**Kick-off: guided air cylinder, 16 mm bore, 80 mm stroke**

We supply components to machine builders. They need a pneumatic cylinder that guides its own load, so that they need not build a slide round it. Expect 3,000 a year in this size. Other strokes of the same bore will follow. Price is middle of the market.

**Performance**
- Supply 2 to 10 bar, normally 6. Theoretical force at 6 bar: 120 N out, 90 N back.
- Stroke horizontal. Payload 6 kg, a 60 N side load, centred 50 mm ahead of the slide's front face.
- With that payload, one double stroke in 2 s. With nothing on the slide, up to 0.8 m/s both ways.
- It stops itself at both ends, without shock absorbers on the machine.
- Fully out under full payload, the slide's front face sags 0.5 mm at most.

**Size and mass**
- Bare drive, slide in: within 165 x 75 x 36 mm, air fittings excluded.
- Bare drive under 1.1 kg; fully equipped under 1.9 kg.

**Interfaces**
- Machine frame: four M6 screws on 56 x 46 mm, from below. Some customers use their own plates instead: 40 x 23 mm, M5 screws or M4 from above, 9 mm centring sleeves.
- Customers' tooling: four M5 screws on 20 x 20 mm.
- 4 mm air tube, speed adjustable each way. Both end positions reported at 24 V by standard switches for type 8 T-slots, with M8 plugs.

**Surroundings**
Indoor assembly lines with dust. The machine supplies the valve, venting on emergency stop, and guarding.

**First customer's tooling, built a few at a time**
- It pushes painted parts up to 70 mm to one side of the guide's centre line, without marking them, with at least 60 N at 6 bar and no other payload.
- It also offers a flat area of 55 x 60 mm, parallel to the stroke, which the customer drills for his own tools.

# The design

### What the payload does to the guide

The hard case is the slide fully out. The 60 N then acts 60 mm ahead of the slide plate's rear face, which itself stands 82 mm clear of the body. Everything hangs on how far apart the guide bearings can be.

Friction matters as much as strength. The return pull at 6 bar is only 90 N, and bearing friction comes out of it.

### One block, three parallel bores

A standard cylinder under a separate guide is the obvious alternative. Bushes with walls need about 20 mm and the cylinder about 21 mm, so the stack is 41 mm against 36 allowed. I put the cylinder between two guide rods in one block, 118 x 67 x 32 mm. A yoke joins the three rods in front.

The rods are 46 mm apart. The piston axis lies 1.4 mm off their plane, towards the switches, which brings the magnet closer to them.

### Rods that stick out behind

With the slide in, the guide rods stand 17 mm out of the rear. That keeps 55 mm of rod in the body at full stroke and puts the bush centres 40.5 mm apart.

- Front bushes: 60 x 191 / 40.5 = 283 N.
- Rear bushes: 60 x 150.5 / 40.5 = 223 N.
- With the weight of the slide and the pusher on it, about 540 N in all.

At a friction of 0.1 this takes 54 N. The seals take an estimated 11 N, so 65 N of the 90 N pull is gone. Rods flush with the rear face would cut the bush distance to 23.5 mm and raise the payload's part of the bush load from 506 to 828 N. Friction and seals would then take at least 94 N, and the slide would not return at 6 bar.

Ball bushes would waste less pull, but they cost more and stand end shocks less well. I choose wrapped PTFE composite bushes, 12 x 14 x 10. Half of 283 N on 12 x 10 mm is 1.2 MPa. A spacer between each pair holds grease, and a metal-cased wiper keeps dust out at the front; the rear end is open.

The rods are 12 mm, hardened 420 stainless. Worst play is 0.094 mm, which gives 0.094 / 40.5 x 121 = 0.28 mm at the yoke's face. Bending adds about 0.12 mm. With 10 mm rods the bending doubles and, with the same play, uses up the 0.5 mm allowed.

### Piston, rod and seals

A 10 mm piston rod would leave 0.6 x π/4 x (16² − 10²) = 74 N of pull, too little. A 6 mm rod leaves a shoulder only 0.5 mm wide round an M5 stud. The rod is 8 mm, in 303 stainless.

The piston is a threaded spool that clamps a backing disc on the rod's shoulder. The seal slips onto an open step and the disc closes its groove. The disc also carries the ring magnet and an acetal guide ring.

Both caps are sealed in the 16 mm bore and held by circlips. A 30 degree cone leads each seal into the bore, so none drags over a circlip groove.

### Stopping without shock absorbers

Air cushioning needs a spear, a seal and another needle at each end. The energy is small, so a 2 mm polyurethane disc on each piston face does the work. I rate it at 0.15 J:

- bare slide, 0.44 kg at 0.8 m/s: 0.14 J
- slide with pusher, 0.8 kg at 0.6 m/s: 0.14 J
- with 6 kg more, at 0.2 m/s: 0.14 J

At 10 bar the piston pushes with 201 N, and the disc gives an estimated 0.55 mm. The peak force is 2 x (0.15 + 201 x 0.00055) / 0.00055, about 950 N. Caps, circlips and threads are sized for that. On the circlip groove's step, 0.4 mm high, it makes 950 / 22 mm² = 43 MPa, against a yield of about 160 MPa for 6063-T6. The rod's M5 threads are tightened to an estimated 2 kN or more, twice the peak.

### A coupling that does not fight the guides

Three parallel rods jam if the joint forces them into line. A nut seats on the piston rod's shoulder and fixes the yoke's distance. An insert from the front clamps the yoke against it. Both have 0.25 mm of radial play in the yoke's eye. The insert is tightened last, with the slide nearly in, where the rods have found their place.

The yoke is steel C45, 10 mm thick. Aluminium would save about 80 g of moving mass, but steel grips the pressed-in rods more than twice as hard for the same interference.

### How it is made at 3,000 a year

The body is a 6063 extrusion. One die gives both switch slots and three starting holes, and serves other strokes. It asks for a constant section, so all other features are machined. The cylinder is honed, then anodised.

Rods, caps, spool, disc and coupling are turned. The cushions are moulded. The customer's bracket is laser cut and bent and his finger milled, because neither needs tooling.

### Fixing it to the frame

The M6 pattern lies right under the guide bores. Even a 36 mm thick body has only 18 − 7.5 = 10.5 mm of metal there, and I want 12 mm of M6 thread in aluminium. A separate 12 mm aluminium plate takes the M6 threads, and the body keeps the 40 x 23 mm pattern for customers with their own plates. Two centring sleeves locate the plate.

### The pusher

A bent stainless angle sits on the yoke. Its foot carries an acetal finger, which is softer on paint than metal; its forward-pointing blade, 65 mm wide with 70 mm of flat, is left blank. Dowels locate both joints.

The finger's flat face ends 82 mm off centre. At 10 bar, 201 N there bends the foot with 201 x 67 / 245 mm³ = 55 MPa, low for 304 stainless, which yields at about 210 MPa. The offset also loads the bushes, with up to 201 x 83.4 / 40.5 = 414 N on the two front ones and as much on the two rear ones, 1.7 MPa. At 6 bar and 70 mm, friction leaves about 78 N at the part.

### Air and signals

Bought M5 valves throttle the exhaust at each end and take 4 mm tube. Each has a spare port in the narrow side, joined to the bore by the same 2 mm duct. The rear spare port occupies one corner, so the rear face has three M5 threads.

A valve whose needle stays in its seat leaves 0.79 mm² open at most, and the bare slide would reach an estimated 0.83 m/s out but 0.62 m/s in. I therefore take a freer M5 valve, perhaps a dearer one, at both ends. Its needle leaves the 1.5 mm seat in the last turns, and fully open it passes as much as an ideal opening of 1 mm². The 2 mm duct counts as 2.5 mm², so the two together make 1 / √(1/1² + 1/2.5²) = 0.93 mm². Choked air empties a chamber through that at about 198 m/s:

- inwards: 0.93 x 198 / 201 = 0.92 m/s
- outwards: 0.93 x 198 / 151 = 1.2 m/s

Two switches sit in separate slots. Their cables leave to the rear, and in one slot the front cable would run into the rear switch. No cable or tube moves with the slide.

### Assembly and service

Bushes, spacers and wipers go in from the front, then the rear cap. The greased piston follows from the front, then the front cap over the rod. Nut, yoke with its guide rods, and insert come next; then a pressure test, plate, pusher, switches and valves.

For new piston and rod seals, take off the tooling, insert, yoke, nut and front circlip; the piston comes out forwards.

### Check against the brief

- **Force:** met, 121 N out and 90 N back, theoretical.
- **Payload over 2 to 10 bar:** missed at the low end. Full payload needs about 4.5 bar to return from fully out. At 5 bar the pull is 75 N, which a bush friction of 0.12 instead of 0.1 would use up, so the return has to be tried there. Question to the buyer, to be answered before release: may the 6 kg be rated from 5 bar up, with a smaller payload below that? If not, ball bushes must replace the wrapped ones, at a higher price and with less tolerance of end shocks, and their room in the block has to be worked out. The model has the wrapped bushes.
- **Double stroke in 2 s:** met by calculation at 6 bar; 2 x 80 mm at 0.2 m/s takes 0.8 s, and venting the chambers before the two starts about 0.5 s in all.
- **0.8 m/s bare:** met by calculation, with 0.92 m/s in and 1.2 m/s out to be had from the valves; to be tested at 0.8 m/s both ways, with the machine's valve and tubes. The cushions allow 0.8 m/s but neither 0.92 nor 1.2, which bring 0.19 and 0.32 J, so both throttles must be set for the bare slide too.
- **Stops itself:** not shown yet. If the throttles are set for the load, 0.14 J arrives, but the cushion's 0.15 J rests on an estimate; to be tested, with a thicker disc if it fails. After an emergency stop the vented chamber cannot brake the first stroke, so the machine needs a soft-start valve. Question to the buyer: do his customers' machines have one?
- **Sag:** met when new, 0.40 mm calculated; 0.03 mm more play from wear uses up the rest, so the wear test must show how long the bushes stay below that.
- **Size:** met, 147 x 67 x 32 mm without the mounting plate; the switches stand 0.5 mm proud.
- **Mass:** met, 0.96 kg bare and an estimated 1.67 kg equipped.
- **Interfaces and signals:** met as drawn, with M6 on 56 x 46 mm, M5 on 40 x 23 and 20 x 20 mm, 9 mm sleeves, 4 mm tube, and a switch with M8 plug for each end.
- **Pusher:** reach met, 82 mm; force met by calculation, 78 N. Marking to be tested.
- **Blank area:** met, 65 x 70 mm.
- **Dust, bush wear at full payload:** to be tested.
- **Price:** not costed; the cost at 3,000 a year has to be worked out and set against market prices.

Three more points stay open. The gap behind the yoke closes to 2 mm and can trap a finger, so it relies on the machine's guard, which the manual must demand. The rod's spanner flats stop 1.3 mm short of the rod seal's edge, and cushion give and play use about 1 mm of that; the tolerances must be added up, and the flats shortened if they take the rest. Customers must leave room for the rods behind the body, and the first one also for his finger, which reaches down past the mounting plate in front of it; the data sheet must show the first, and he must be asked about the second.

design.py (build123d, millimetres) builds the pieces and their assembly, and ends with product, the parts list, where each made piece names the folder of its shop programs. Its other words: bodies: what moves as one, the first standing still; joins: how the copies of a body hold; joints: a tree, each at 0 in the pose drawn; flexible: thin and springy; stops: copies that meet at the end of a range; cables: drawn only; order: each copy with the way it comes from, and how far; show: about six seconds of the product at work; stands: false if it is held, hung or bolted down; mounted: what a wall, door or bench holds; tube: a soft hose that may be pinched shut; in_place: wound, tied or threaded where it sits; carries: the load of its use; yearly: how many are made in a year; spec: the ratings, loads, sizes and flows of such a product; drives: what moves each axis; tools: tool points with their payload. Part 1 of 2:

FILE: design.py
"""Guided pneumatic cylinder, 16 mm bore and 80 mm stroke, on its mounting plate, with a pusher on the yoke."""
import math

from build123d import *


UP = (Align.CENTER, Align.CENTER, Align.MIN)
DOWN = (Align.CENTER, Align.CENTER, Align.MAX)
BREAK = 0.3  # usual edge chamfer
LEAD = 0.4  # lead-in at the mouth of a bore
RAMP = math.tan(math.radians(30))  # slope of a lead-in that a seal passes
POINT = 118  # drill point
PITCH = {3: 0.5, 4: 0.7, 5: 0.8, 6: 1, 8: 1}  # ISO metric; the M8 is the fine one of the plugs

# Body: y runs along the stroke from the rear face, the switch slots face -x
STROKE = 80
BORE = 16
BODY_L, BODY_W, BODY_T, BODY_R = 118, 67, 32, 0.6
AXIS_X = -1.4  # the piston lies nearer the switches than the guides do
AXIS_Z = BODY_W / 2
GUIDE_Z = 23
GUIDE_BORE = 15
GUIDE_BORE_DEEP, GUIDE_EYE = 62, 12.8  # ends in the extruded hole, which is the bushes' shoulder
SLOT_Z, SLOT_DEEP, SLOT_W, SLOT_MOUTH, SLOT_LIP, SLOT_R = 4, 5, 6.4, 5.2, 0.8, 0.4  # T-slot for type 8 switches
CAP_SEAT = 17
BORE_MOUTH = 16.9  # every seal passes the circlip's groove untouched and enters the honed bore over this cone
MOUTH_L = (BORE_MOUTH - BORE) / 2 / RAMP
CLIP_GROOVE, CLIP_SLOT, CLIP_T = 17.8, 1.1, 1  # DIN 472, 17 x 1
CLIP_LUG, CLIP_BACK, CLIP_HOLE, CLIP_GAP, CLIP_TURN = 3.9, 2.1, 1.7, 3.4, 120
REAR_LAND, FRONT_LAND = 1.2, 4.5  # bore left outside each circlip groove
REAR_STOP = 7  # inner face of the rear cap
REAR_SHOULDER, FRONT_SHOULDER = 2.9, 111  # where the cones begin
FIX_Y, FIX_Z = (BODY_L - 62, BODY_L - 22), 11.5
FIX_CORE, FIX_HEAD, FIX_HEAD_DEEP = 4.3, 7.5, 5  # for ISO 4762 M4
FIX_THREAD, FIX_THREAD_DEEP = 5, 12  # for fixing from the base; an M4 from above passes through its core
SLEEVE_D, SLEEVE_BORE, SLEEVE_L, SLEEVE_SEAT = 9, 6.4, 4, 2.1  # centring sleeve in 9 H7
END_HOLES = [(12, 29), (12, -29), (-12, 29)]  # the rear side port takes the fourth corner
END_THREAD = 5
END_THREAD_DEEP, END_DRILL_DEEP = 10, 13
PORT_Y, PORT_Z = (10.6, BODY_L - 11.9), -11.5
PORT_THREAD = 5
PORT_THREAD_DEEP, PORT_DRILL_DEEP = 6.5, 9.5  # M5 air port: 4.5 of full thread and the tap's lead
SIDE_X, SIDE_SEAT, SIDE_SEAT_DEEP = -10.5, 7.5, 1.8  # spare M5 ports
SIDE_THREAD_DEEP, SIDE_DRILL_DEEP = SIDE_SEAT_DEEP + PORT_THREAD_DEEP, 9.6
DUCT_D, DUCT_ANGLE, DUCT_PIVOT, DUCT_L = 2, 9, 5, 24.5  # slants from the middle of each spare port, under the main port's thread, into the bore
DUCT_RAKE = 4.5  # to the rear, so that it opens beside the rear cushion and the front cap's nose
BLANK_D, BLANK_HEAD, BLANK_L, BLANK_WASHER = 7.2, 1.1, 4, 0.6  # flush plug on a nylon washer

# Guides
GUIDE_D, GUIDE_PLAY, GUIDE_CHAMFER = 12, 0.03, 0.8
GUIDE_OVERHANG = 17  # behind the body, retracted
SPIGOT_D, SPIGOT_L, SPIGOT_PRESS = 10, 9.6, 0.03  # u6, pressed into the yoke's H7 hole, fit
BUSH_OD, BUSH_L = 14, 10  # ISO 3547 wrapped bush, drawn as fitted: in its H7 seat the bore is 12.00 to 12.06, on an f7 rod
BUSH_LEAD, BUSH_JOINT = 0.6, 0.2
SPACER_OD, SPACER_ID, SPACER_L = 13.9, 12.3, 30.5  # sets the bushes as far apart as the extended rod reaches, and holds the grease
WIPER_OD, WIPER_L, WIPER_CASE, WIPER_EYE, WIPER_PRESS = 18, 3.5, 0.4, 15.4, 0.1
WIPER_Y = BODY_L - WIPER_L
BUSH_Y = (WIPER_Y - 2 * BUSH_L - SPACER_L, WIPER_Y - BUSH_L)

# Yoke and coupling
YOKE_W, YOKE_H, YOKE_T, YOKE_CHAMFER = 65, 30, 10, 0.4
YOKE_GAP = 2  # to the body, retracted; it can trap a finger, so the machine guards it
YOKE_Y = BODY_L + YOKE_GAP + STROKE
YOKE_FACE = YOKE_Y + YOKE_T
GUIDE_L = GUIDE_OVERHANG + BODY_L + YOKE_GAP
RECESS_D = 20
RECESS_DEEP, YOKE_EYE = 4.5, 9.5
TOOL_PITCH, TOOL_THREAD = 20, 5
EDGE_X, EDGE_SEAT, EDGE_SEAT_DEEP, EDGE_THREAD, EDGE_THREAD_DEEP, EDGE_DRILL_DEEP = -9.5, 7, 1.6, 4, 9, 12  # fixing hole in the yoke's end, depths
HEX_AF = 12.7
INSERT_HEAD, INSERT_D, INSERT_L = 4, 9, 3  # floats in the yoke's eye until it is tightened against the nut, 10 mm short of fully in
NUT_L = 5  # seats on the piston rod's shoulder at 2.5 N m, which fixes the yoke's gap and keeps bending out of the stud
NUT_SPIGOT = 2  # enters the eye from behind and lengthens the thread
RUN_OUT_D, RUN_OUT_DEEP, RUN_OUT_EDGE = 5.1, 2, 0.15  # clears the end of the stud's thread
LOCATOR_L, LOCATOR_PRESS, LOCATOR_PLAY, LOCATOR_DEEP = 10, 0.02, 0.03, 6  # ISO 2338 dowels, pressed into the bracket, sliding in yoke and finger
YOKE_DOWELS = [(10, -27), (10, 27)]  # under the bracket's foot
LOCATOR_SLOT_W, LOCATOR_SLOT_L = 3.06, 3.8  # the second of them is a slot that points at the first, so that their distance is free

# Piston, from its rear cushion forward
PISTON_L, PISTON_D = 14, 15.6
CUSHION_OD, CUSHION_T = 14.5, 2  # 90 Shore A; the rated 0.15 J and the air's work at 10 bar press it in 0.55 mm, with 950 N
CUSHION_NECK, CUSHION_GRIP, BARB_L, BARB_EDGE = 7, 0.2, 0.7, 0.2  # each cushion sits on a neck, behind a collar of the rod's size
CUSHION_GROOVES, CUSHION_GROOVE_W, CUSHION_GROOVE_DEEP = 4, 1.2, 0.6  # let air behind a seated cushion
SPOOL_FLANGE, SPOOL_AF, SPOOL_FLAT = 2.4, 14, 1.6
SPOOL_BOSS = CUSHION_T + BARB_L
SEAL_SEAT, SEAL_GROOVE, SEAL_W = 10, 2.8, 2.55  # groove of the 16 x 10 x 2.55 piston seal, open until the disc closes it
LIP_OVER, SEAL_GRIP = 0.25, 0.1
MAGNET_OD, MAGNET_ID, MAGNET_T, MAGNET_PLAY = 12, 9, 3, 0.2
HUB_D, HUB_L, HUB_EDGE = MAGNET_ID - MAGNET_PLAY, MAGNET_T + MAGNET_PLAY, 0.15
HUB_GLAND, HUB_GLAND_DEEP, HUB_RELIEF_DEEP = 6.6, 1.3, 2.4
SPOOL_L = SEAL_GROOVE + HUB_L
DISC_T = PISTON_L - 2 * CUSHION_T - SPOOL_FLANGE - SEAL_GROOVE
DISC_POCKET, DISC_PLAY, DISC_LEAD = MAGNET_OD + MAGNET_PLAY, 0.05, 0.2
BAND_OD, BAND_ID, BAND_W, BAND_SLIT, BAND_GROOVE = 15.9, 13.9, 2.4, 1.2, 2.5
FRONT_STOP = REAR_STOP + PISTON_L + STROKE
DISC_Y = FRONT_STOP - CUSHION_T - DISC_T
SPOOL_Y = DISC_Y - SEAL_GROOVE

# Piston rod
ROD_D, ROD_PLAY, ROD_CHAMFER, ROD_EDGE = 8, 0.03, 0.5, 0.25
ROD_AF, ROD_FLAT = 6, 3  # spanner flats behind the nut; they run out at 45 degrees, ahead of the rod seal when the drive is in
ROD_CENTRE = 2  # 60 degree centre hole at each end
ROD_Y = FRONT_STOP - CUSHION_T
ROD_L = YOKE_Y - NUT_L - ROD_Y
NOSE_THREAD, NOSE_L, NOSE_PLAIN = 5, 14, 1.5  # the thread runs out inside the nut
TAIL_THREAD, TAIL_L, TAIL_PLAIN = 5, 12.5, 3.5  # takes the spool at 2 N m, with locking compound

# Caps: each is piloted and sealed in the honed bore, and its flange lies between the cone and the circlip
CAP_D, CAP_FLANGE, CAP_EDGE = BORE - 0.06, 16.8, 0.2
CAP_CONE_L = (CAP_FLANGE - CAP_D) / 2 / RAMP
CAP_RING = (13, 1.5)  # O-ring: bore, cord
CAP_GROOVE, CAP_GROOVE_W = 13.6, 2
REAR_GROOVE_Z, FRONT_GROOVE_Z = 2.8, 7.7
REAR_CAP_Y = REAR_LAND + CLIP_SLOT
REAR_CAP_L, REAR_FLANGE_L = REAR_STOP - REAR_CAP_Y, REAR_SHOULDER - REAR_CAP_Y
REAR_BOSS, REAR_BOSS_L = 6.8, 1.5
REAR_RELIEF, REAR_RELIEF_DEEP = 9, 2.4  # clears the piston's boss however far the cushion gives
FRONT_CAP_L, FRONT_FLANGE_Z = BODY_L - FRONT_LAND - CLIP_SLOT - FRONT_STOP, FRONT_SHOULDER - FRONT_STOP
CAP_NOSE, CAP_NOSE_L = 15, 4.7  # the air passes round the nose
NOSE_CONE_L = (CAP_D - CAP_NOSE) / 2 / RAMP
CAP_EYE, CAP_WALL = 8.6, 0.8  # the cushion lands on this wall, and the bush lies behind it
ROD_BUSH_OD, ROD_BUSH_L = 10, 5  # short wrapped bush of ISO 3547 section, drawn as fitted; it lets the seal lie clear of the rod's flats when the cushion gives
ROD_SEAL_OD, ROD_SEAL_L, ROD_LIP_OVER, GLAND_L = 11.5, 3, 0.15, 3.2
GLAND_Z = CAP_WALL + ROD_BUSH_L
GLAND_EYE, GLAND_MOUTH = 10.7, 11.9  # the rod seal snaps in from outside, behind this rim
GLAND_CONE_L = (GLAND_MOUTH - GLAND_EYE) / 2 / RAMP
PISTON_RING = (5, 1)

# Mounting plate
PLATE_L, PLATE_W, PLATE_T, PLATE_R, PLATE_Y = 112, 65, 12, 0.5, 4
PLATE_THREAD = 4
CHANNEL_W, CHANNEL_DEEP = 12, 0.5
MOUNT_Y, MOUNT_Z, MOUNT_THREAD = (20, 76), 23, 6  # to the machine
DOWEL_D, DOWEL_L, DOWEL_IN, DOWEL_Z, DOWEL_PRESS = 3, 12, 6, 12.5, 0.03  # ISO 2338
DOWEL_DRILL, DOWEL_ROOM = 2.8, 2
SLEEVES = [(FIX_Y[0], -FIX_Z), (FIX_Y[1], FIX_Z)]

# Bracket and finger
BRACKET_T, BRACKET_R, BRACKET_W, BRACKET_L = 4.76, 6, 65, 81  # 3/16 inch plate, thickness
BRACKET_X, BRACKET_FOOT = -BODY_T / 2, 54  # length of the foot
BRACKET_HOLE = 5.5
FINGER_X, FINGER_L, FINGER_W, FINGER_T, FINGER_CHAMFER = 15, 79, 24, 18, 0.4
FINGER_SCREWS, FINGER_DRILL_DEEP = (6, 16), 13
FERRULE_D, FERRULE_L, FERRULE_HEAD, FERRULE_HEAD_T = 6.4, 9.5, 8, 1.2  # the screws clamp the bracket on the heads of brass inserts, so the acetal bears no preload
FERRULE_PILOT, FERRULE_KNURL, FERRULE_KNURL_L, FERRULE_FLUTES = 6.3, 6.7, 6.5, 24
FINGER_DOWELS = [(FINGER_X + sum(FINGER_SCREWS) / 2, z) for z in (-5.5, 5.5)]
BRACKET_HOLES = [(AXIS_X + TOOL_PITCH / 2, side * TOOL_PITCH / 2) for side in (-1, 1)] + [(FINGER_X + x, 0) for x in FINGER_SCREWS]

# Flow control valves: z runs out of the port, the tube leaves along x
VALVE_TURN = (34, 5)  # rear, front: the outlet's dip below the stroke
WASHER_D, WASHER_T = 8.8, 1.2
STEM_D, STEM_THREAD_L, STEM_COLLAR, STEM_AF, STEM_HEX, STEM_TOP = 6, 3.5, 2.4, 8, 15, 20
STEM_BORE, SEAT_D, SEAT_Z, CROSS_D, CROSS_Z = 2, 1.5, (8.3, 9.3), 1.5, (6, 10.5)
STEM_RING, STEM_RING_Z, STEM_GROOVE_W = (4.5, 1), (3.6, 13.7), 1.3
CHECK_ID, CHECK_Z, CHECK_L = 5, 7.4, 2  # one-way lip seal
BANJO_D, BANJO_ROOM, BANJO_ROOM_Z = 9.2, 7.6, (4.8, 12.7)
OUTLET_Z, OUTLET_D, OUTLET_NECK, OUTLET_X, OUTLET_BORE = 11.7, 9.8, 6.2, (4.7, 16.5), 2.2
TUBE_STOP, TUBE_RING, TUBE_RING_X, GRIP_D, GRIP_T, GRIP_X = 5.6, (4, 1), 8.2, 7, 0.2, 10.6
COLLAR_D, COLLAR_T, COLLAR_SLEEVE, COLLAR_BARB, COLLAR_X = 10, 1.4, 6, 1, (11, 19.7)
NEEDLE_D, NEEDLE_BORE, NEEDLE_TRAVEL = 3, 3.1, 4  # eight turns from shut to fully open; the needle's heights are those when it is shut
NEEDLE_TAPER, NEEDLE_TIP_L, NEEDLE_NECK, NEEDLE_LAND = 3.2, 3.1, 1.9, 11.2  # the tip is shorter than the travel, so that it leaves the seat when fully open
NEEDLE_RING, NEEDLE_RING_Z, NEEDLE_THREAD_Z = (1.9, 0.75), 12.2, 13.2
STEM_THREAD_Z = NEEDLE_THREAD_Z + NEEDLE_TRAVEL
NEEDLE_LIFT, KNOB_TURN = (3, 2.32), (34, 95)  # rear, front, as set: 0.70 and 0.56 mm2 are open round the tip
KNOB_D, KNOB_Z, KNOB_FLUTES, DRIVER_SLOT = 6, (23, 27.5), 18, 0.8
LOCK_NUT_AF, LOCK_NUT_L = 6, 2  # run down on the stem, where it locks the setting

# Tubes
TUBE_D, TUBE_BORE, TUBE_STRAIGHT = 4, 2.6, (25, 50)
REAR_TUBE, REAR_BENDS = [(-44, -32, 2.2), (-82, -36, 2.1), (-113, -19, 3.2)], (20, 22, 70)
FRONT_TUBE, FRONT_BENDS = [(-56, -11, 13), (-80, -48, 6), (-111, -72, 2.3)], (100, 200, 120)
MARKER_T, MARKER_PLAY = 0.2, 0.03
REAR_MARKER, FRONT_MARKER = (21, 46), (111, 131)  # along the tube

# Switches and their plugs
SWITCH_L, SWITCH_H, SWITCH_PLAY, SWITCH_LIFT, SWITCH_TAIL = 33, 5.5, 0.1, 0.1, 3
SWITCH_Y = (29.8, 106.4)  # front ends, set to the magnet's two end positions
CLAMP_AT, CLAMP_THREAD, CLAMP_L = 3, 3, 5
CABLE_D, CABLE_H = 3, 3.4
LEAD_MARKER = [(-16.6, -10, 31.3), (-24.6, -27, 36.8)]  # ends of the sleeve on the rear switch's lead
PLUG_D, PLUG_GRIP, PLUG_TAIL, PLUG_TAIL_D, PLUG_RIBS = 8.4, 20, 12, 6.4, 5
PLUG_THREAD, PLUG_COLLAR, PLUG_NOSE, PLUG_CUP = 8, 2, 6, 5.6  # M8 x 1, IEC 61076-2-104
PIN_D, PIN_L, PIN_CIRCLE = 1, 5, 3.4
UNION_D, UNION_L, UNION_FLUTES = 9.6, 11, 24
SOCKET_L, SOCKET_TAIL_D = 25, 5.6
PLUGS = [(85, 22, 105), (121, 58, 100)]  # x and y of the cable end, and heading on the floor


def lathe(*points):
    """A half section (radius, z), ready to revolve about z."""
    return Plane.XZ * Face(Wire.make_polygon(points))


def band(r0, r1, z0, z1):
    return lathe((r0, z0), (r1, z0), (r1, z1), (r0, z1))


def drilled(d, depth):
    """A blind hole with the drill's point."""
    point = d / 2 / math.tan(math.radians(POINT / 2))
    Cylinder(d / 2, depth, align=DOWN, mode=Mode.SUBTRACT)
    with Locations((0, 0, -depth)):
        Cone(0, d / 2, point, align=DOWN, mode=Mode.SUBTRACT)


def bored(d, depth, lead=LEAD):
    """A flat-bottomed bore with its lead-in."""
    Cylinder(d / 2, depth, align=DOWN, mode=Mode.SUBTRACT)
    Cone(d / 2, d / 2 + lead, lead, align=DOWN, mode=Mode.SUBTRACT)


def tapped(d, depth, drill_depth):
    drilled(d - PITCH[d], drill_depth)
    bored(d, depth, 0.1)


def dowel_hole(d, depth):
    drilled(DOWEL_DRILL, depth + DOWEL_ROOM)
    bored(d, depth, BREAK)


def face_at(origin, normal):
    return Plane(origin, z_dir=normal)


def hexagon(across_flats, z0, z1):
    """A hexagon with both ends turned off at 30 degrees."""
    r, corner = across_flats / 2 - 0.1, across_flats / 2 / math.cos(math.radians(30)) + 0.1
    drop = (corner - r) * math.tan(math.radians(30))
    with BuildPart() as prism:
        with BuildSketch(Plane.XY.offset(z0)):
            RegularPolygon(across_flats / 2, 6, major_radius=False)
        extrude(amount=z1 - z0)
        revolve(lathe((0, z0), (r, z0), (corner, z0 + drop), (corner, z1 - drop), (r, z1), (0, z1)), Axis.Z, mode=Mode.INTERSECT)
    return prism.part


def slot_outline(z, play=0.0, floor=0.0, top=0.0):
    """The T-slot's section (x, z), or with play that of the switch in it."""
    face, wide, mouth = -BODY_T / 2, SLOT_W / 2 - play, SLOT_MOUTH / 2 - play
    half = [(face - top, mouth), (face + SLOT_LIP - play, mouth), (face + SLOT_LIP - play + wide - mouth, wide), (face + SLOT_DEEP - floor, wide)]
    return [(x, z + h) for x, h in half] + [(x, z - h) for x, h in reversed(half)]


def body_section():
    with BuildSketch() as section:
        RectangleRounded(BODY_T, BODY_W, BODY_R)
        for side in (-1, 1):
            Polygon(*slot_outline(side * SLOT_Z), align=None, mode=Mode.SUBTRACT)
        fillet(section.vertices().filter_by(lambda v: abs(v.Y) < SLOT_Z + SLOT_W), SLOT_R)
    return section.sketch


def duct_plane(y):
    """In the middle of a spare port's thread, facing out along its slanted duct."""
    lean, rake = (math.tan(math.radians(a)) for a in (DUCT_ANGLE, DUCT_RAKE))
    return face_at((SIDE_X, y, DUCT_PIVOT - BODY_W / 2), (-lean, rake, -1))


def make_body():
    rear, front = (0, -1, 0), (0, 1, 0)
    with BuildPart() as body:
        extrude(Plane.XZ * body_section(), amount=BODY_L, dir=front)
        for side in (-1, 1):  # guide bores
            with Locations(face_at((0, 0, side * GUIDE_Z), rear)):
                Hole(GUIDE_EYE / 2)
                bored(GUIDE_BORE, GUIDE_BORE_DEEP, BREAK)
            with Locations(face_at((0, BODY_L, side * GUIDE_Z), front)):
                bored(WIPER_OD, WIPER_L, BREAK)
            with Locations(face_at((0, WIPER_Y, side * GUIDE_Z), front)):
                bored(BUSH_OD, WIPER_Y - BUSH_Y[0], BREAK)
        for y, way, seat, land in ((0, rear, REAR_SHOULDER, REAR_LAND), (BODY_L, front, BODY_L - FRONT_SHOULDER, FRONT_LAND)):  # cap seats
            with Locations(face_at((AXIS_X, y, 0), way)):
                bored(CAP_SEAT, seat)
                with Locations((0, 0, -land)):
                    Cylinder(CLIP_GROOVE / 2, CLIP_SLOT, align=DOWN, mode=Mode.SUBTRACT)
                with Locations((0, 0, -seat)):
                    Cone(BORE / 2, BORE_MOUTH / 2, MOUTH_L, align=DOWN, mode=Mode.SUBTRACT)
        with Locations(face_at((AXIS_X, 0, 0), rear)):  # cylinder bore
            Hole(BORE / 2)
        with Locations(*[face_at((x, 0, z), rear) for x, z in END_HOLES]):
            tapped(END_THREAD, END_THREAD_DEEP, END_DRILL_DEEP)
        fixings = [(y, side * FIX_Z) for y in FIX_Y for side in (-1, 1)]
        with Locations(*[face_at((-BODY_T / 2, y, z), (-1, 0, 0)) for y, z in fixings]):
            Cylinder(FIX_CORE / 2, BODY_T, align=DOWN, mode=Mode.SUBTRACT)
            bored(FIX_HEAD, FIX_HEAD_DEEP, 0.2)
        with Locations(*[face_at((BODY_T / 2, y, z), (1, 0, 0)) for y, z in fixings]):
            Cylinder(FIX_THREAD / 2, FIX_THREAD_DEEP, align=DOWN, mode=Mode.SUBTRACT)
            bored(SLEEVE_D, SLEEVE_SEAT, BREAK)
        for y in PORT_Y:
            with Locations(face_at((-BODY_T / 2, y, PORT_Z), (-1, 0, 0))):
                tapped(PORT_THREAD, PORT_THREAD_DEEP, PORT_DRILL_DEEP)
            with Locations(face_at((SIDE_X, y, -BODY_W / 2), (0, 0, -1))):
                bored(SIDE_SEAT, SIDE_SEAT_DEEP, 0.2)
                tapped(PORT_THREAD, SIDE_THREAD_DEEP, SIDE_DRILL_DEEP)
            with Locations(duct_plane(y)):
                Cylinder(DUCT_D / 2, DUCT_L, align=DOWN, mode=Mode.SUBTRACT)
    return body.part


def make_yoke():
    """Its rear face lies on z = 0."""
    with BuildPart() as yoke:
        with BuildSketch() as plan:
            Rectangle(YOKE_H, YOKE_W)
            chamfer(plan.vertices(), YOKE_CHAMFER)
        extrude(amount=YOKE_T)
        chamfer(yoke.faces().filter_by(Plane.XY).edges(), BREAK)
        for z, way in ((0, -1), (YOKE_T, 1)):
            with Locations(*[face_at((0, side * GUIDE_Z, z), (0, 0, way)) for side in (-1, 1)]):
                bored(SPIGOT_D, YOKE_T)
        with Locations((AXIS_X, 0, YOKE_T)):
            bored(RECESS_D, RECESS_DEEP, BREAK)
            with GridLocations(TOOL_PITCH, TOOL_PITCH, 2, 2):
                bored(TOOL_THREAD, YOKE_T, 0.1)
        with Locations((AXIS_X, 0, YOKE_T - RECESS_DEEP), face_at((AXIS_X, 0, 0), (0, 0, -1))):
            bored(YOKE_EYE, YOKE_T, BREAK)
        with Locations(*[(x, y, YOKE_T) for x, y in YOKE_DOWELS]):
            dowel_hole(DOWEL_D + LOCATOR_PLAY, LOCATOR_DEEP)
        for grow, depth, taper in ((0, LOCATOR_DEEP, 0), (2 * BREAK, BREAK, 45)):  # the slot and its lead-in
            with BuildSketch(Plane.XY.offset(YOKE_T)):
                with Locations(YOKE_DOWELS[1]):
                    SlotOverall(LOCATOR_SLOT_L + grow, LOCATOR_SLOT_W + grow, rotation=90)
            extrude(amount=depth, dir=(0, 0, -1), taper=taper, mode=Mode.SUBTRACT)
        with Locations(face_at((EDGE_X, YOKE_W / 2, YOKE_T / 2), (0, 1, 0))):
            bored(EDGE_SEAT, EDGE_SEAT_DEEP, 0.2)
            tapped(EDGE_THREAD, EDGE_THREAD_DEEP, EDGE_DRILL_DEEP)
    return yoke.part


def make_guide_rod():
    """The shoulder that meets the yoke lies on z = 0."""
    with BuildPart() as rod:
        Cylinder((GUIDE_D - GUIDE_PLAY) / 2, GUIDE_L, align=DOWN)
        Cylinder((SPIGOT_D + SPIGOT_PRESS) / 2, SPIGOT_L, align=UP)
        chamfer(rod.faces().sort_by(Axis.Z)[0].edges(), GUIDE_CHAMFER)
        chamfer(rod.faces().sort_by(Axis.Z)[-1].edges(), ROD_CHAMFER)
    return rod.part


def make_piston_rod():
    """The shoulder that meets the piston lies on z = 0."""
    with BuildPart() as rod:
        with Locations((0, 0, CUSHION_T)):
            Cylinder((ROD_D - ROD_PLAY) / 2, ROD_L - CUSHION_T, align=UP)
        shoulder = rod.faces().sort_by(Axis.Z)[-1]
        chamfer(shoulder.edges(), ROD_EDGE, ROD_EDGE / RAMP, reference=shoulder)
        chamfer(rod.faces().sort_by(Axis.Z)[0].edges(), BARB_EDGE)
        with BuildSketch(Plane.YZ):  # spanner flats
            Polygon((ROD_AF / 2, ROD_L), (ROD_AF / 2, ROD_L - ROD_FLAT), (ROD_AF, ROD_L - ROD_FLAT - ROD_AF / 2), (ROD_AF, ROD_L), align=None)
            mirror(about=Plane.YZ)
        extrude(amount=ROD_D, both=True, mode=Mode.SUBTRACT)
        Cylinder(CUSHION_NECK / 2, CUSHION_T, align=UP)
        Cylinder(TAIL_THREAD / 2, TAIL_L, align=DOWN)
        with Locations((0, 0, ROD_L)):
            Cylinder(NOSE_THREAD / 2, NOSE_L, align=UP)
        chamfer(rod.faces().sort_by(Axis.Z)[0].edges(), 0.7 * PITCH[TAIL_THREAD])
        chamfer(rod.faces().sort_by(Axis.Z)[-1].edges(), 0.7 * PITCH[NOSE_THREAD])
        with Locations((0, 0, ROD_L + NOSE_L), face_at((0, 0, -TAIL_L), (0, 0, -1))):
            Cone(0, ROD_CENTRE / 2, ROD_CENTRE * math.cos(math.radians(30)), align=DOWN, mode=Mode.SUBTRACT)
    return rod.part


def make_coupling_insert():
    """The head's underside lies on z = 0."""
    with BuildPart() as insert:
        add(hexagon(HEX_AF, 0, INSERT_HEAD))
        Cylinder(INSERT_D / 2, INSERT_L, align=DOWN)
        chamfer(insert.faces().sort_by(Axis.Z)[0].edges(), LEAD)
        with Locations((0, 0, INSERT_HEAD), face_at((0, 0, -INSERT_L), (0, 0, -1))):
            bored(NOSE_THREAD, INSERT_HEAD + INSERT_L, 0.2)
    return insert.part


def make_coupling_nut():
    with BuildPart() as nut:
        add(hexagon(HEX_AF, 0, NUT_L))
        with Locations((0, 0, NUT_L)):
            Cylinder(INSERT_D / 2, NUT_SPIGOT, align=UP)
        chamfer(nut.faces().sort_by(Axis.Z)[-1].edges(), LEAD)
        with Locations((0, 0, NUT_L + NUT_SPIGOT)):
            bored(NOSE_THREAD, NUT_L + NUT_SPIGOT, 0.2)
        with Locations(face_at((0, 0, 0), (0, 0, -1))):
            bored(RUN_OUT_D, RUN_OUT_DEEP, RUN_OUT_EDGE)
    return nut.part


def make_piston_spool():
    """The face that backs the seal lies on z = 0; the hub passes through the magnet and clamps the disc on the rod's shoulder."""
    with BuildPart() as spool:
        Cylinder(PISTON_D / 2, SPOOL_FLANGE, align=DOWN)
        chamfer(spool.edges().filter_by(GeomType.CIRCLE), CAP_EDGE)
        Cylinder(SEAL_SEAT / 2, SEAL_GROOVE, align=UP)
        step = spool.faces().sort_by(Axis.Z)[-1]
        chamfer(step.edges(), BREAK, BREAK / RAMP, reference=step)
        Cylinder(HUB_D / 2, SPOOL_L, align=UP)
        with Locations((0, 0, -SPOOL_FLANGE)):
            Cylinder(CUSHION_NECK / 2, CUSHION_T, align=DOWN)
        with Locations((0, 0, -SPOOL_FLANGE - CUSHION_T)):
            Cylinder(ROD_D / 2, BARB_L, align=DOWN)
        chamfer(spool.faces().sort_by(Axis.Z)[0].edges(), LEAD)
        chamfer(spool.faces().sort_by(Axis.Z)[-1].edges(), HUB_EDGE)
        with Locations((0, 0, SPOOL_L)):
            Hole(TAIL_THREAD / 2)
            Hole(RUN_OUT_D / 2, HUB_RELIEF_DEEP)
            bored(HUB_GLAND, HUB_GLAND_DEEP, DISC_LEAD)
        with Locations(*[(0, side * (SPOOL_AF + PISTON_D) / 2, -SPOOL_FLANGE) for side in (-1, 1)]):  # spanner flats
            Box(PISTON_D, PISTON_D, SPOOL_FLAT, align=UP, mode=Mode.SUBTRACT)
    return spool.part


def make_backing_disc():
    """The rim that closes the seal's groove lies on z = 0; the magnet lies in its pocket, and the guide band round it."""
    with BuildPart() as disc:
        Cylinder(PISTON_D / 2, DISC_T, align=UP)
        chamfer(disc.edges().filter_by(GeomType.CIRCLE), CAP_EDGE)
        revolve(band(BAND_ID / 2, PISTON_D, (DISC_T - BAND_GROOVE) / 2, (DISC_T + BAND_GROOVE) / 2), Axis.Z, mode=Mode.SUBTRACT)
        with Locations(face_at((0, 0, 0), (0, 0, -1))):
            bored(DISC_POCKET, HUB_L, BREAK)
        with Locations((0, 0, DISC_T)):
            bored(TAIL_THREAD + DISC_PLAY, DISC_T, DISC_LEAD)
    return disc.part


def make_cushion():
    """Its back lies on z = 0. Drawn free: it is stretched on its neck."""
    with BuildPart() as cushion:
        with BuildSketch():
            Circle(CUSHION_OD / 2)
            Circle((CUSHION_NECK - CUSHION_GRIP) / 2, mode=Mode.SUBTRACT)
        extrude(amount=CUSHION_T)
        with BuildSketch(Plane.XY.offset(CUSHION_T)):
            with PolarLocations(CUSHION_OD / 2, CUSHION_GROOVES, 45):
                Rectangle(CUSHION_OD / 2, CUSHION_GROOVE_W)
        extrude(amount=-CUSHION_GROOVE_DEEP, mode=Mode.SUBTRACT)
    return cushion.part


def ring_groove(z):
    """The O-ring groove of a cap."""
    return band(CAP_GROOVE / 2, CAP_SEAT, z - CAP_GROOVE_W / 2, z + CAP_GROOVE_W / 2)


def make_rear_cap():
    """The face that bears on the circlip lies on z = 0."""
    with BuildPart() as cap:
        Cylinder(CAP_D / 2, REAR_CAP_L, align=UP)
        Cylinder(CAP_FLANGE / 2, REAR_FLANGE_L, align=UP)
        with Locations((0, 0, REAR_FLANGE_L)):
            Cone(CAP_FLANGE / 2, CAP_D / 2, CAP_CONE_L, align=UP)
        for end in (0, -1):
            chamfer(cap.faces().sort_by(Axis.Z)[end].edges(), CAP_EDGE)
        Cylinder(REAR_BOSS / 2, REAR_BOSS_L, align=DOWN)
        chamfer(cap.faces().sort_by(Axis.Z)[0].edges(), BREAK)
        revolve(ring_groove(REAR_GROOVE_Z), Axis.Z, mode=Mode.SUBTRACT)
        with Locations((0, 0, REAR_CAP_L)):
            Hole(REAR_RELIEF / 2, REAR_RELIEF_DEEP)
    return cap.part


def make_front_cap():
    """The face that stops the piston lies on z = 0."""
    nose, pilot, flange = CAP_NOSE / 2, CAP_D / 2, CAP_FLANGE / 2
    with BuildPart() as cap:
        revolve(lathe((0, 0), (nose, 0), (nose, CAP_NOSE_L), (pilot, CAP_NOSE_L + NOSE_CONE_L), (pilot, FRONT_FLANGE_Z - CAP_CONE_L), (flange, FRONT_FLANGE_Z),
                      (flange, FRONT_CAP_L), (0, FRONT_CAP_L)), Axis.Z)
        for end in (0, -1):
            chamfer(cap.faces().sort_by(Axis.Z)[end].edges(), CAP_EDGE)
        revolve(ring_groove(FRONT_GROOVE_Z), Axis.Z, mode=Mode.SUBTRACT)
        with Locations(face_at((0, 0, 0), (0, 0, -1))):
            bored(CAP_EYE, FRONT_CAP_L, CAP_EDGE)
        with Locations((0, 0, GLAND_Z)):
            bored(ROD_BUSH_OD, ROD_BUSH_L, BREAK)
            Cylinder(ROD_SEAL_OD / 2, GLAND_L, align=UP, mode=Mode.SUBTRACT)
        with Locations((0, 0, FRONT_CAP_L)):
            Hole(GLAND_EYE / 2, FRONT_CAP_L - GLAND_Z)
            Cone(GLAND_EYE / 2, GLAND_MOUTH / 2, GLAND_CONE_L, align=DOWN, mode=Mode.SUBTRACT)
    return cap.part


def sleeve(outside, inside, length, edge):
    with BuildPart() as tube:
        Cylinder(outside / 2, length, align=UP)
        Hole(inside / 2)
        chamfer(tube.edges().filter_by(GeomType.CIRCLE), edge)
    return tube.part


def make_bush_spacer():
    return sleeve(SPACER_OD, SPACER_ID, SPACER_L, CAP_EDGE)


def plate_section():
    with BuildSketch() as section:
        RectangleRounded(PLATE_W, PLATE_T, PLATE_R, align=(Align.CENTER, Align.MAX))
        RectangleRounded(CHANNEL_W, 2 * CHANNEL_DEEP, SLOT_R, mode=Mode.SUBTRACT)
    return section.sketch


def make_mounting_plate():
    """The face that meets the body lies on z = 0 and looks up; x runs along the stroke from the plate's rear end."""
    with BuildPart() as plate:
        extrude(Plane.YZ * plate_section(), amount=PLATE_L)
        with Locations(*[(y - PLATE_Y, side * FIX_Z) for y in FIX_Y for side in (-1, 1)]):
            bored(PLATE_THREAD, PLATE_T, 0.1)
        with Locations(*[(y - PLATE_Y, -z) for y, z in SLEEVES]):
            bored(SLEEVE_D, SLEEVE_SEAT, BREAK)
        with Locations(*[(y - PLATE_Y, side * MOUNT_Z) for y in MOUNT_Y for side in (-1, 1)]):
            bored(MOUNT_THREAD, PLATE_T, 0.1)
        with Locations(face_at((PLATE_L, -DOWEL_Z, -PLATE_T / 2), (1, 0, 0))):
            dowel_hole(DOWEL_D - DOWEL_PRESS, DOWEL_IN)
    return plate.part


def make_bracket():
    """The foot lies on z = 0, the blade stands along z."""
    with BuildPart() as bracket:
        with BuildSketch(Plane.XZ) as section:
            with Locations((BRACKET_X, 0)):
                Rectangle(BRACKET_FOOT, BRACKET_T, align=Align.MIN)
                Rectangle(BRACKET_T, BRACKET_L, align=Align.MIN)
            fillet(section.vertices().sort_by_distance((BRACKET_X + BRACKET_T, BRACKET_T))[0], BRACKET_R)
            fillet(section.vertices().sort_by_distance((BRACKET_X, 0))[0], BRACKET_R + BRACKET_T)
        extrude(amount=BRACKET_W / 2, both=True)
        with Locations(*BRACKET_HOLES):
            Hole(BRACKET_HOLE / 2)
        with Locations(*[face_at((x, y, 0), (0, 0, -1)) for x, y in YOKE_DOWELS], *[(x, y, BRACKET_T) for x, y in FINGER_DOWELS]):
            bored(DOWEL_D - LOCATOR_PRESS, BRACKET_T, BREAK)
    return bracket.part


def make_finger():
    """Its back lies on y = 0, its square end on x = 0."""
    with BuildPart() as finger:
        with BuildSketch():
            Rectangle(FINGER_L - FINGER_W / 2, FINGER_W, align=Align.MIN)
            with Locations((FINGER_L - FINGER_W / 2, FINGER_W / 2)):
                Circle(FINGER_W / 2)
        extrude(amount=FINGER_T / 2, both=True)
        chamfer(finger.faces().filter_by(Plane.XY).edges(), FINGER_CHAMFER)
        with Locations(*[face_at((x, 0, 0), (0, -1, 0)) for x in FINGER_SCREWS]):
            drilled(FERRULE_D, FINGER_DRILL_DEEP)
            Hole(FERRULE_HEAD / 2, FERRULE_HEAD_T)
        with Locations(*[face_at((x - FINGER_X, 0, z), (0, -1, 0)) for x, z in FINGER_DOWELS]):
            dowel_hole(DOWEL_D + LOCATOR_PLAY, LOCATOR_DEEP)
    return finger.part


# Bought parts

def wrapped_bush(outside, inside, length):
    """Steel strip lined with bronze and PTFE; its joint is at -y."""
    with BuildPart() as bush:
        Cylinder(outside / 2, length, align=UP)
        chamfer(bush.edges().filter_by(GeomType.CIRCLE), BUSH_LEAD, BUSH_LEAD * math.tan(math.radians(20)), reference=bush.faces().filter_by(GeomType.CYLINDER)[0])
        with Locations((0, 0, length), face_at((0, 0, 0), (0, 0, -1))):
            bored(inside, length, 0.2)
        with Locations((0, -outside / 2, 0)):
            Box(BUSH_JOINT, outside, length, align=UP, mode=Mode.SUBTRACT)
    return bush.part


def make_guide_bush():
    return wrapped_bush(BUSH_OD, GUIDE_D, BUSH_L)


def make_rod_bush():
    return wrapped_bush(ROD_BUSH_OD, ROD_D, ROD_BUSH_L)


def make_piston_seal():
    """Seals both ways with a rounded crest on the bore and on its seat; the waist between them is its spring. Drawn free."""
    seat, crest, side = SEAL_SEAT / 2 - SEAL_GRIP, BORE / 2 + LIP_OVER, SEAL_W / 2
    waist = (seat + crest) / 2
    half = [(seat, 0.4), (seat + 0.6, side), (waist - 0.6, side), (waist, side / 2), (waist + 0.6, side), (crest - 0.7, side), (crest, 0.3)]
    with BuildPart() as seal:
        revolve(lathe(*half, *[(r, -z) for r, z in reversed(half)]), Axis.Z)
    return seal.part


def make_guide_band():
    with BuildPart() as ring:
        with BuildSketch():
            Circle(BAND_OD / 2)
            Circle(BAND_ID / 2, mode=Mode.SUBTRACT)
            Rectangle(BAND_OD, BAND_SLIT, align=(Align.MAX, Align.CENTER), mode=Mode.SUBTRACT)
        extrude(amount=BAND_W / 2, both=True)
    return ring.part


def make_finger_insert():
    """The head's face lies on z = 0. Drawn free: the knurl melts into the hole's wall."""
    with BuildPart() as insert:
        with BuildSketch(Plane.XY.offset(-FERRULE_HEAD_T)):
            Circle(FERRULE_KNURL / 2)
            with PolarLocations(FERRULE_KNURL / 2, FERRULE_FLUTES):
                RegularPolygon((FERRULE_KNURL - FERRULE_D) / 2, 4, mode=Mode.SUBTRACT)
        extrude(amount=-FERRULE_KNURL_L)
        Cylinder(FERRULE_HEAD / 2, FERRULE_HEAD_T, align=DOWN)
        Cylinder(FERRULE_PILOT / 2, FERRULE_L, align=DOWN)
        chamfer(insert.faces().sort_by(Axis.Z)[0].edges(), BREAK)
        Hole(TOOL_THREAD / 2)
    return insert.part


def make_centring_sleeve():
    return sleeve(SLEEVE_D, SLEEVE_BORE, SLEEVE_L, BREAK)


def make_magnet():
    return sleeve(MAGNET_OD, MAGNET_ID, MAGNET_T, 0.15)


def make_o_ring(bore, cord):
    with BuildPart() as ring:
        Torus((bore + cord) / 2, cord / 2)
    return ring.part


def make_rod_seal():
    """The lips open to -z, toward the air; the wiping edge is at the heel, on z = 0. Drawn free."""
    r, out, h = ROD_D / 2, ROD_SEAL_OD / 2, ROD_SEAL_L
    mid = (r + out) / 2
    with BuildPart() as seal:
        revolve(lathe((r + 0.25, 0), (out, 0), (out, -0.55 * h), (out + ROD_LIP_OVER, -0.9 * h), (out, -h), (mid + 0.35, -h), (mid, -0.55 * h), (mid - 0.35, -h), (r, -h),
                      (r - ROD_LIP_OVER, -0.9 * h), (r + 0.2, -0.45 * h), (r + 0.2, -0.25 * h), (r - 0.08, -0.1 * h)), Axis.Z)
    return seal.part


def make_wiper_case():
    with BuildPart() as case:
        Cylinder((WIPER_OD + WIPER_PRESS) / 2, WIPER_L, align=UP)
        chamfer(case.edges().filter_by(GeomType.CIRCLE), 0.15)
        with Locations(face_at((0, 0, 0), (0, 0, -1))):
            CounterBoreHole(WIPER_EYE / 2, WIPER_OD / 2 - WIPER_CASE, WIPER_L - WIPER_CASE)
    return case.part


def make_wiper_lip():
    r, out, top = GUIDE_D / 2, WIPER_OD / 2 - WIPER_CASE, WIPER_L - WIPER_CASE
    with BuildPart() as lip:
        revolve(lathe((r + 0.8, 0), (out, 0), (out, top), (WIPER_EYE / 2, top), (r + 1.3, top - 0.9), (r + 0.5, WIPER_L), (r - 0.1, WIPER_L), (r + 0.8, 1.2)), Axis.Z)
    return lip.part


def make_circlip():
    """Sprung into its groove; the gap is at -y."""
    outer = CLIP_GROOVE / 2
    reach, across = outer - CLIP_LUG + CLIP_HOLE, CLIP_GAP / 2 + CLIP_HOLE
    turn = math.asin(across / reach)
    with BuildPart() as ring:
        with BuildSketch() as flat:
            Circle(outer + CLIP_BACK)
            with Locations((0, -0.2 * CLIP_BACK)):
                Circle(outer - 0.8 * CLIP_BACK, mode=Mode.SUBTRACT)
            with Locations(Location((0, 0, 0), (0, 0, math.degrees(turn)))):
                with Locations((-CLIP_GAP / 4, -outer)):
                    Rectangle(2 * CLIP_HOLE + CLIP_GAP / 2, 2 * CLIP_LUG)
            mirror(about=Plane.YZ)
            Circle(outer, mode=Mode.INTERSECT)
            Rectangle(CLIP_GAP, 2 * outer, align=(Align.CENTER, Align.MAX), mode=Mode.SUBTRACT)
            fillet(flat.vertices(), 0.2 * CLIP_BACK)
            with Locations(*[(side * across, -reach * math.cos(turn)) for side in (-1, 1)]):
                Circle(CLIP_HOLE / 2, mode=Mode.SUBTRACT)
        extrude(amount=CLIP_T)
    return ring.part


def key_socket(across_flats, top, depth):
    with BuildSketch(Plane.XY.offset(top)) as socket:
        RegularPolygon(across_flats / 2, 6, major_radius=False)
    extrude(socket.sketch, amount=-depth, mode=Mode.SUBTRACT)


def make_cap_screw(d, length):
    """ISO 4762."""
    head, key = {4: (7, 3), 5: (8.5, 4)}[d]
    with BuildPart() as screw:
        Cylinder(head / 2, d, align=UP)
        Cylinder(d / 2, length, align=DOWN)
        chamfer(screw.faces().sort_by(Axis.Z)[-1].edges(), 0.1 * d)
        chamfer(screw.faces().sort_by(Axis.Z)[0].edges(), 0.12 * d)
        key_socket(key, d, 0.55 * d)
    return screw.part


def make_set_screw(d, length):
    """ISO 4026."""
    with BuildPart() as screw:
        Cylinder(d / 2, length, align=DOWN)
        chamfer(screw.faces().sort_by(Axis.Z)[0].edges(), 0.12 * d)
        key_socket(d / 2, 0, 0.4 * d)
    return screw.part


def make_port_plug():
    with BuildPart() as plug:
        Cylinder(BLANK_D / 2, BLANK_HEAD, align=UP)
        Cylinder(PORT_THREAD / 2, BLANK_L, align=DOWN)
        chamfer(plug.faces().sort_by(Axis.Z)[-1].edges(), BREAK)
        chamfer(plug.faces().sort_by(Axis.Z)[0].edges(), LEAD)
        key_socket(PORT_THREAD / 2, BLANK_HEAD, BLANK_L / 2)
    return plug.part


def make_plug_washer():
    return sleeve(BLANK_D, PORT_THREAD, BLANK_WASHER, 0.1)


def make_dowel(length):
    with BuildPart() as dowel:
        Cylinder(DOWEL_D / 2, length, align=UP)
        chamfer(dowel.edges().filter_by(GeomType.CIRCLE), BREAK)
    return dowel.part


def make_valve_washer():
    return sleeve(WASHER_D, PORT_THREAD, WASHER_T, 0.1)


def make_valve_stem():
    """A hollow bolt. Air leaves the cylinder past the needle's seat, and enters through the lower cross hole as well."""
    with BuildPart() as stem:
        revolve(band(0, PORT_THREAD / 2, -STEM_THREAD_L, WASHER_T), Axis.Z)
        chamfer(stem.faces().sort_by(Axis.Z)[0].edges(), LEAD)
        revolve(band(0, BANJO_D / 2, WASHER_T, STEM_COLLAR), Axis.Z)
        revolve(band(0, STEM_D / 2, STEM_COLLAR, STEM_HEX), Axis.Z)
        add(hexagon(STEM_AF, STEM_HEX, STEM_TOP))
        for z in STEM_RING_Z:
            revolve(band(STEM_RING[0] / 2, STEM_D, z - STEM_GROOVE_W / 2, z + STEM_GROOVE_W / 2), Axis.Z, mode=Mode.SUBTRACT)
        revolve(band(CHECK_ID / 2, STEM_D, CHECK_Z, CHECK_Z + CHECK_L), Axis.Z, mode=Mode.SUBTRACT)
        for d, z0, z1 in ((STEM_BORE, -STEM_THREAD_L, SEAT_Z[0]), (SEAT_D, *SEAT_Z), (NEEDLE_BORE, SEAT_Z[1], STEM_THREAD_Z), (NEEDLE_D, STEM_THREAD_Z, STEM_TOP)):
            revolve(band(0, d / 2, z0, z1), Axis.Z, mode=Mode.SUBTRACT)
        with Locations(*[face_at((0, 0, z), (1, 0, 0)) for z in CROSS_Z]):
            Hole(CROSS_D / 2)
    return stem.part


OUTLET = Plane((0, 0, OUTLET_Z), x_dir=(0, 1, 0), z_dir=(1, 0, 0))


def make_valve_banjo():
    start, end = OUTLET_X
    neck, r, tube = OUTLET_NECK / 2, OUTLET_D / 2, TUBE_D / 2 + 0.05
    with BuildPart() as banjo:
        revolve(band(0, BANJO_D / 2, STEM_COLLAR + 0.05, STEM_HEX - 0.05), Axis.Z)
        chamfer(banjo.edges().filter_by(GeomType.CIRCLE), BREAK)
        revolve(OUTLET * lathe((0, 0), (neck, 0), (neck, start), (r, start + 1.6), (r, end - 1.2), (r - 1, end), (0, end)), Axis(OUTLET.origin, OUTLET.z_dir))
        Hole(STEM_D / 2 + 0.05, STEM_TOP)
        revolve(band(0, BANJO_ROOM / 2, *BANJO_ROOM_Z), Axis.Z, mode=Mode.SUBTRACT)
        for d, x0, x1 in ((OUTLET_BORE, 0, TUBE_STOP), (2 * tube, TUBE_STOP, end), (COLLAR_SLEEVE + 0.1, GRIP_X, end), (GRIP_D, GRIP_X, COLLAR_X[0] + COLLAR_BARB),
                          (TUBE_D + 1.6 * TUBE_RING[1], TUBE_RING_X - STEM_GROOVE_W / 2, TUBE_RING_X + STEM_GROOVE_W / 2)):
            with Locations(OUTLET.offset(x0)):
                Cylinder(d / 2, x1 - x0, align=UP, mode=Mode.SUBTRACT)
    return banjo.part


def make_valve_collar():
    start, end = COLLAR_X
    with BuildPart() as collar:
        revolve(band(0, COLLAR_D / 2, end - COLLAR_T, end), Axis.Z)
        chamfer(collar.edges().filter_by(GeomType.CIRCLE), BREAK)
        revolve(band(0, COLLAR_SLEEVE / 2, start, end), Axis.Z)
        revolve(band(0, GRIP_D / 2 - 0.05, start, start + COLLAR_BARB), Axis.Z)
        Hole(TUBE_D / 2 + 0.1, end)
    return collar.part


def make_grip_ring():
    with BuildPart() as ring:
        revolve(band(TUBE_D / 2 - 0.02, GRIP_D / 2, GRIP_X, GRIP_X + GRIP_T), Axis.Z)
    return ring.part


def make_check_seal():
    """Its lip folds away for air that goes in, and shuts against air that comes out."""
    r, out = CHECK_ID / 2, BANJO_ROOM / 2
    with BuildPart() as seal:
        revolve(lathe((r, CHECK_L), (out - 0.5, CHECK_L), (out + 0.2, 0.25), (out - 0.3, 0), (r + 0.65, 0.6 * CHECK_L), (r + 0.45, 0), (r, 0)), Axis.Z)
    return seal.part


def make_knob_needle():
    """As it stands when shut: the slender tip meters in the seat, and the shoulder above it closes on the seat's edge."""
    r, seat, neck, (bore, cord) = NEEDLE_D / 2, SEAT_D / 2, NEEDLE_NECK / 2, NEEDLE_RING
    tip, shut = seat - NEEDLE_TIP_L * math.tan(math.radians(NEEDLE_TAPER)), SEAT_Z[1]
    with BuildPart() as screw:
        revolve(lathe((0, shut - NEEDLE_TIP_L), (tip, shut - NEEDLE_TIP_L), (seat, shut), (neck, shut + neck - seat), (neck, NEEDLE_LAND), (r, NEEDLE_LAND), (r, KNOB_Z[0]), (0, KNOB_Z[0])), Axis.Z)
        revolve(band(bore / 2, NEEDLE_D, NEEDLE_RING_Z - 0.7 * cord, NEEDLE_RING_Z + 0.7 * cord), Axis.Z, mode=Mode.SUBTRACT)
        revolve(band(0, KNOB_D / 2, *KNOB_Z), Axis.Z)
        chamfer(screw.faces().sort_by(Axis.Z)[-1].edges(), LEAD)
        with Locations((0, 0, KNOB_Z[1])):
            Box(DRIVER_SLOT, KNOB_D, 1, align=DOWN, mode=Mode.SUBTRACT)
        with Locations((0, 0, KNOB_Z[1] - 1.2)):
            with PolarLocations(KNOB_D / 2 + 0.1, KNOB_FLUTES):
                Box(0.5, 0.5, 2.8, rotation=(0, 0, 45), align=DOWN, mode=Mode.SUBTRACT)
    return screw.part


def make_lock_nut():
    with BuildPart() as nut:
        add(hexagon(LOCK_NUT_AF, STEM_TOP, STEM_TOP + LOCK_NUT_L))
        Hole(NEEDLE_D / 2, 2 * STEM_TOP)
    return nut.part


def valve_place(k):
    a = math.radians(VALVE_TURN[k])
    return Plane((-BODY_T / 2, PORT_Y[k], AXIS_Z + PORT_Z), x_dir=(0, -math.cos(a), -math.sin(a)), z_dir=(-1, 0, 0)).location


def outlet_axis(k):
    """From the tube's stop in a valve, outward."""
    return Axis(OUTLET.offset(TUBE_STOP).origin, OUTLET.z_dir).located(valve_place(k))


def tube_path(k):
    """From the origin: straight through the valve's outlet, then in bends round the listed corners down to the floor."""
    axis = outlet_axis(k)
    corners, radii = (REAR_TUBE, REAR_BENDS) if k == 0 else (FRONT_TUBE, FRONT_BENDS)
    with BuildLine() as path:
        FilletPolyline((0, 0, 0), axis.direction * TUBE_STRAIGHT[k], *[Vector(p) - axis.position for p in corners], radius=radii)
    return path.wire()


def hose(path, outside, inside):
    with BuildPart() as tube:
        with BuildSketch(Plane(path @ 0, z_dir=path % 0)):
            Circle(outside / 2)
            Circle(inside / 2, mode=Mode.SUBTRACT)
        sweep(path=path)
    return tube.part


def make_tube(k):
    return hose(tube_path(k), TUBE_D, TUBE_BORE)


def make_marker(k):
    path = tube_path(k)
    start, end = (REAR_MARKER, FRONT_MARKER)[k]
    inside = TUBE_D + 2 * MARKER_PLAY
    return hose(path.trim(start / path.length, end / path.length), inside + 2 * MARKER_T, inside)


def make_lead_marker():
    inside = CABLE_D + 2 * MARKER_PLAY
    return hose(Edge.make_line((0, 0, 0), (0, 0, math.dist(*LEAD_MARKER))), inside + 2 * MARKER_T, inside)

def make_switch():
    """Its front end lies on y = 0; x is the body's. The clamp screw lifts it against the slot's lips."""
    floor = SLOT_DEEP - BODY_T / 2
    with BuildPart() as switch:
        with BuildSketch(Plane.XZ):
            Polygon(*slot_outline(0, SWITCH_PLAY, SWITCH_LIFT, SWITCH_H - SLOT_DEEP), align=None)
        extrude(amount=SWITCH_L - SWITCH_TAIL)
        chamfer(switch.faces().sort_by(Axis.X)[0].edges(), 0.2)
        with BuildSketch(Plane.XZ.offset(SWITCH_L - SWITCH_TAIL)):
            with Locations((floor - CABLE_H + 0.3, 0)):
                RectangleRounded(4.6, 4.6, 1.2)
        extrude(amount=SWITCH_TAIL)
        with Locations(face_at((floor - SWITCH_H, -CLAMP_AT, 0), (-1, 0, 0))):
            Hole(CLAMP_THREAD / 2)
    return switch.part


PLUG_FACE = PLUG_TAIL + PLUG_GRIP + PLUG_COLLAR  # where the union nut stops
PLUG_END = PLUG_FACE + UNION_L + SOCKET_L


def make_plug():
    """The cable enters at z = 0."""
    step = PLUG_TAIL / PLUG_RIBS
    with BuildPart() as plug:
        revolve(lathe((0, 0), (PLUG_TAIL_D / 2, 0), (PLUG_D / 2, PLUG_TAIL), (PLUG_D / 2, PLUG_TAIL + PLUG_GRIP - 6), (PLUG_THREAD / 2 - 0.2, PLUG_TAIL + PLUG_GRIP), (0, PLUG_TAIL + PLUG_GRIP)), Axis.Z)
        for k in range(PLUG_RIBS):
            revolve(band(CABLE_D / 2 + 1, PLUG_D, (k + 0.55) * step, (k + 0.95) * step), Axis.Z, mode=Mode.SUBTRACT)
    return plug.part


def make_plug_shell():
    with BuildPart() as shell:
        revolve(band(0, PLUG_D / 2, PLUG_FACE - PLUG_COLLAR, PLUG_FACE), Axis.Z)
        revolve(band(PLUG_CUP / 2, PLUG_THREAD / 2, PLUG_FACE, PLUG_FACE + PLUG_NOSE), Axis.Z)
        chamfer(shell.faces().sort_by(Axis.Z)[-1].edges(), BREAK)
        with Locations((0, 0, PLUG_FACE)):
            with PolarLocations(PIN_CIRCLE / 2, 3):  # contact pins
                Cylinder(PIN_D / 2, PIN_L, align=UP)
    return shell.part


def make_union_nut():
    with BuildPart() as nut:
        revolve(band(0, UNION_D / 2, PLUG_FACE, PLUG_FACE + UNION_L), Axis.Z)
        chamfer(nut.edges().filter_by(GeomType.CIRCLE), LEAD)
        with Locations(face_at((0, 0, PLUG_FACE), (0, 0, -1))):
            CounterBoreHole(PLUG_CUP / 2, PLUG_THREAD / 2, UNION_L - 2)
        with Locations((0, 0, PLUG_FACE + UNION_L / 2)):
            with PolarLocations(UNION_D / 2 + 0.1, UNION_FLUTES):
                Box(0.5, 0.5, UNION_L - 4, rotation=(0, 0, 45), mode=Mode.SUBTRACT)
    return nut.part


def make_socket():
    back, core = PLUG_FACE + UNION_L, PLUG_CUP / 2 - 0.05
    with BuildPart() as socket:
        revolve(lathe((0, PLUG_FACE), (core, PLUG_FACE), (core, back - 3.5), (core + 1, back - 3.5), (core + 1, back - 2), (core, back - 2), (core, back + 0.1),
                      (PLUG_D / 2, back + 0.1), (PLUG_D / 2, back + SOCKET_L / 2), (SOCKET_TAIL_D / 2, PLUG_END), (0, PLUG_END)), Axis.Z)
        with Locations((0, 0, PLUG_FACE)):
            with PolarLocations(PIN_CIRCLE / 2, 3):
                Cylinder(PIN_D / 2, PIN_L + 0.5, align=UP, mode=Mode.SUBTRACT)
    return socket.part


# Places

def along(y, x=AXIS_X, z=0, turn=0):
    """A piece's z along the stroke; z counts from the middle of the body."""
    return Location((x, y, AXIS_Z + z), (-90, 0, turn))


def against(y, x=AXIS_X, z=0, turn=0):
    return Location((x, y, AXIS_Z + z), (90, 0, turn))


def across(x, y, z):
    """A piece's z out of the slotted face."""
    return Location((x, y, AXIS_Z + z), (0, -90, 0))


def plug_way(k):
    a = math.radians(PLUGS[k][2])
    return Vector(math.cos(a), math.sin(a), 0)


def plug_place(k):
    return Plane((*PLUGS[k][:2], UNION_D / 2), x_dir=(0, 0, 1), z_dir=plug_way(k)).location


GUIDES = (-GUIDE_Z, GUIDE_Z)
SWITCHES = list(zip(SWITCH_Y, (-SLOT_Z, SLOT_Z)))
SLOT_FLOOR = SLOT_DEEP - BODY_T / 2
FINGER_Y = YOKE_FACE + BRACKET_T
HEX_TURN = 15
JOINT_TURN = -45  # keeps the bushes' joints off the loaded sides
MARKER_WAY = (Vector(LEAD_MARKER[1]) - Vector(LEAD_MARKER[0])).normalized()

if __name__ == "__main__":
    guide_rod, guide_bush, spacer, wiper_case, wiper_lip = make_guide_rod(), make_guide_bush(), make_bush_spacer(), make_wiper_case(), make_wiper_lip()
    circlip, cap_ring, cushion, centring_sleeve = make_circlip(), make_o_ring(*CAP_RING), make_cushion(), make_centring_sleeve()
    locator, finger_insert, needle, lock_nut = make_dowel(LOCATOR_L), make_finger_insert(), make_knob_needle(), make_lock_nut()
    body_screw, bracket_screw, finger_screw = make_cap_screw(PLATE_THREAD, 35), make_cap_screw(TOOL_THREAD, 12), make_cap_screw(TOOL_THREAD, 16)
    port_plug, plug_washer, clamp_screw, switch = make_port_plug(), make_plug_washer(), make_set_screw(CLAMP_THREAD, CLAMP_L), make_switch()
    washer, stem, banjo, collar, grip_ring, check_seal = make_valve_washer(), make_valve_stem(), make_valve_banjo(), make_valve_collar(), make_grip_ring(), make_check_seal()
    stem_ring, tube_ring, needle_ring = make_o_ring(*STEM_RING), make_o_ring(*TUBE_RING), make_o_ring(*NEEDLE_RING)
    plug, plug_shell, union_nut, socket = make_plug(), make_plug_shell(), make_union_nut(), make_socket()
    valves, plugs = [valve_place(k) for k in (0, 1)], [plug_place(k) for k in (0, 1)]
    needles = [v * Location((0, 0, lift), (0, 0, turn)) for v, lift, turn in zip(valves, NEEDLE_LIFT, KNOB_TURN)]
    assembly = Compound(children=[
        Location((0, 0, AXIS_Z)) * make_body(),  # Body-1
        *[along(y, 0, z, JOINT_TURN) * guide_bush for y in BUSH_Y for z in GUIDES],  # Guide bush
        *[along(BUSH_Y[0] + BUSH_L, 0, z) * spacer for z in GUIDES],  # Bush spacer
        *[along(WIPER_Y, 0, z) * wiper_case for z in GUIDES],  # Wiper case
        *[along(WIPER_Y, 0, z) * wiper_lip for z in GUIDES],  # Wiper lip
        along(REAR_CAP_Y) * make_rear_cap(),  # Rear cap-1
        along(FRONT_STOP) * make_front_cap(),  # Front cap-1
        *[along(y) * cap_ring for y in (REAR_CAP_Y + REAR_GROOVE_Z, FRONT_STOP + FRONT_GROOVE_Z)],  # Cap O-ring
        *[along(y, turn=-CLIP_TURN) * circlip for y in (REAR_CAP_Y - CLIP_T, FRONT_STOP + FRONT_CAP_L)],  # Circlip
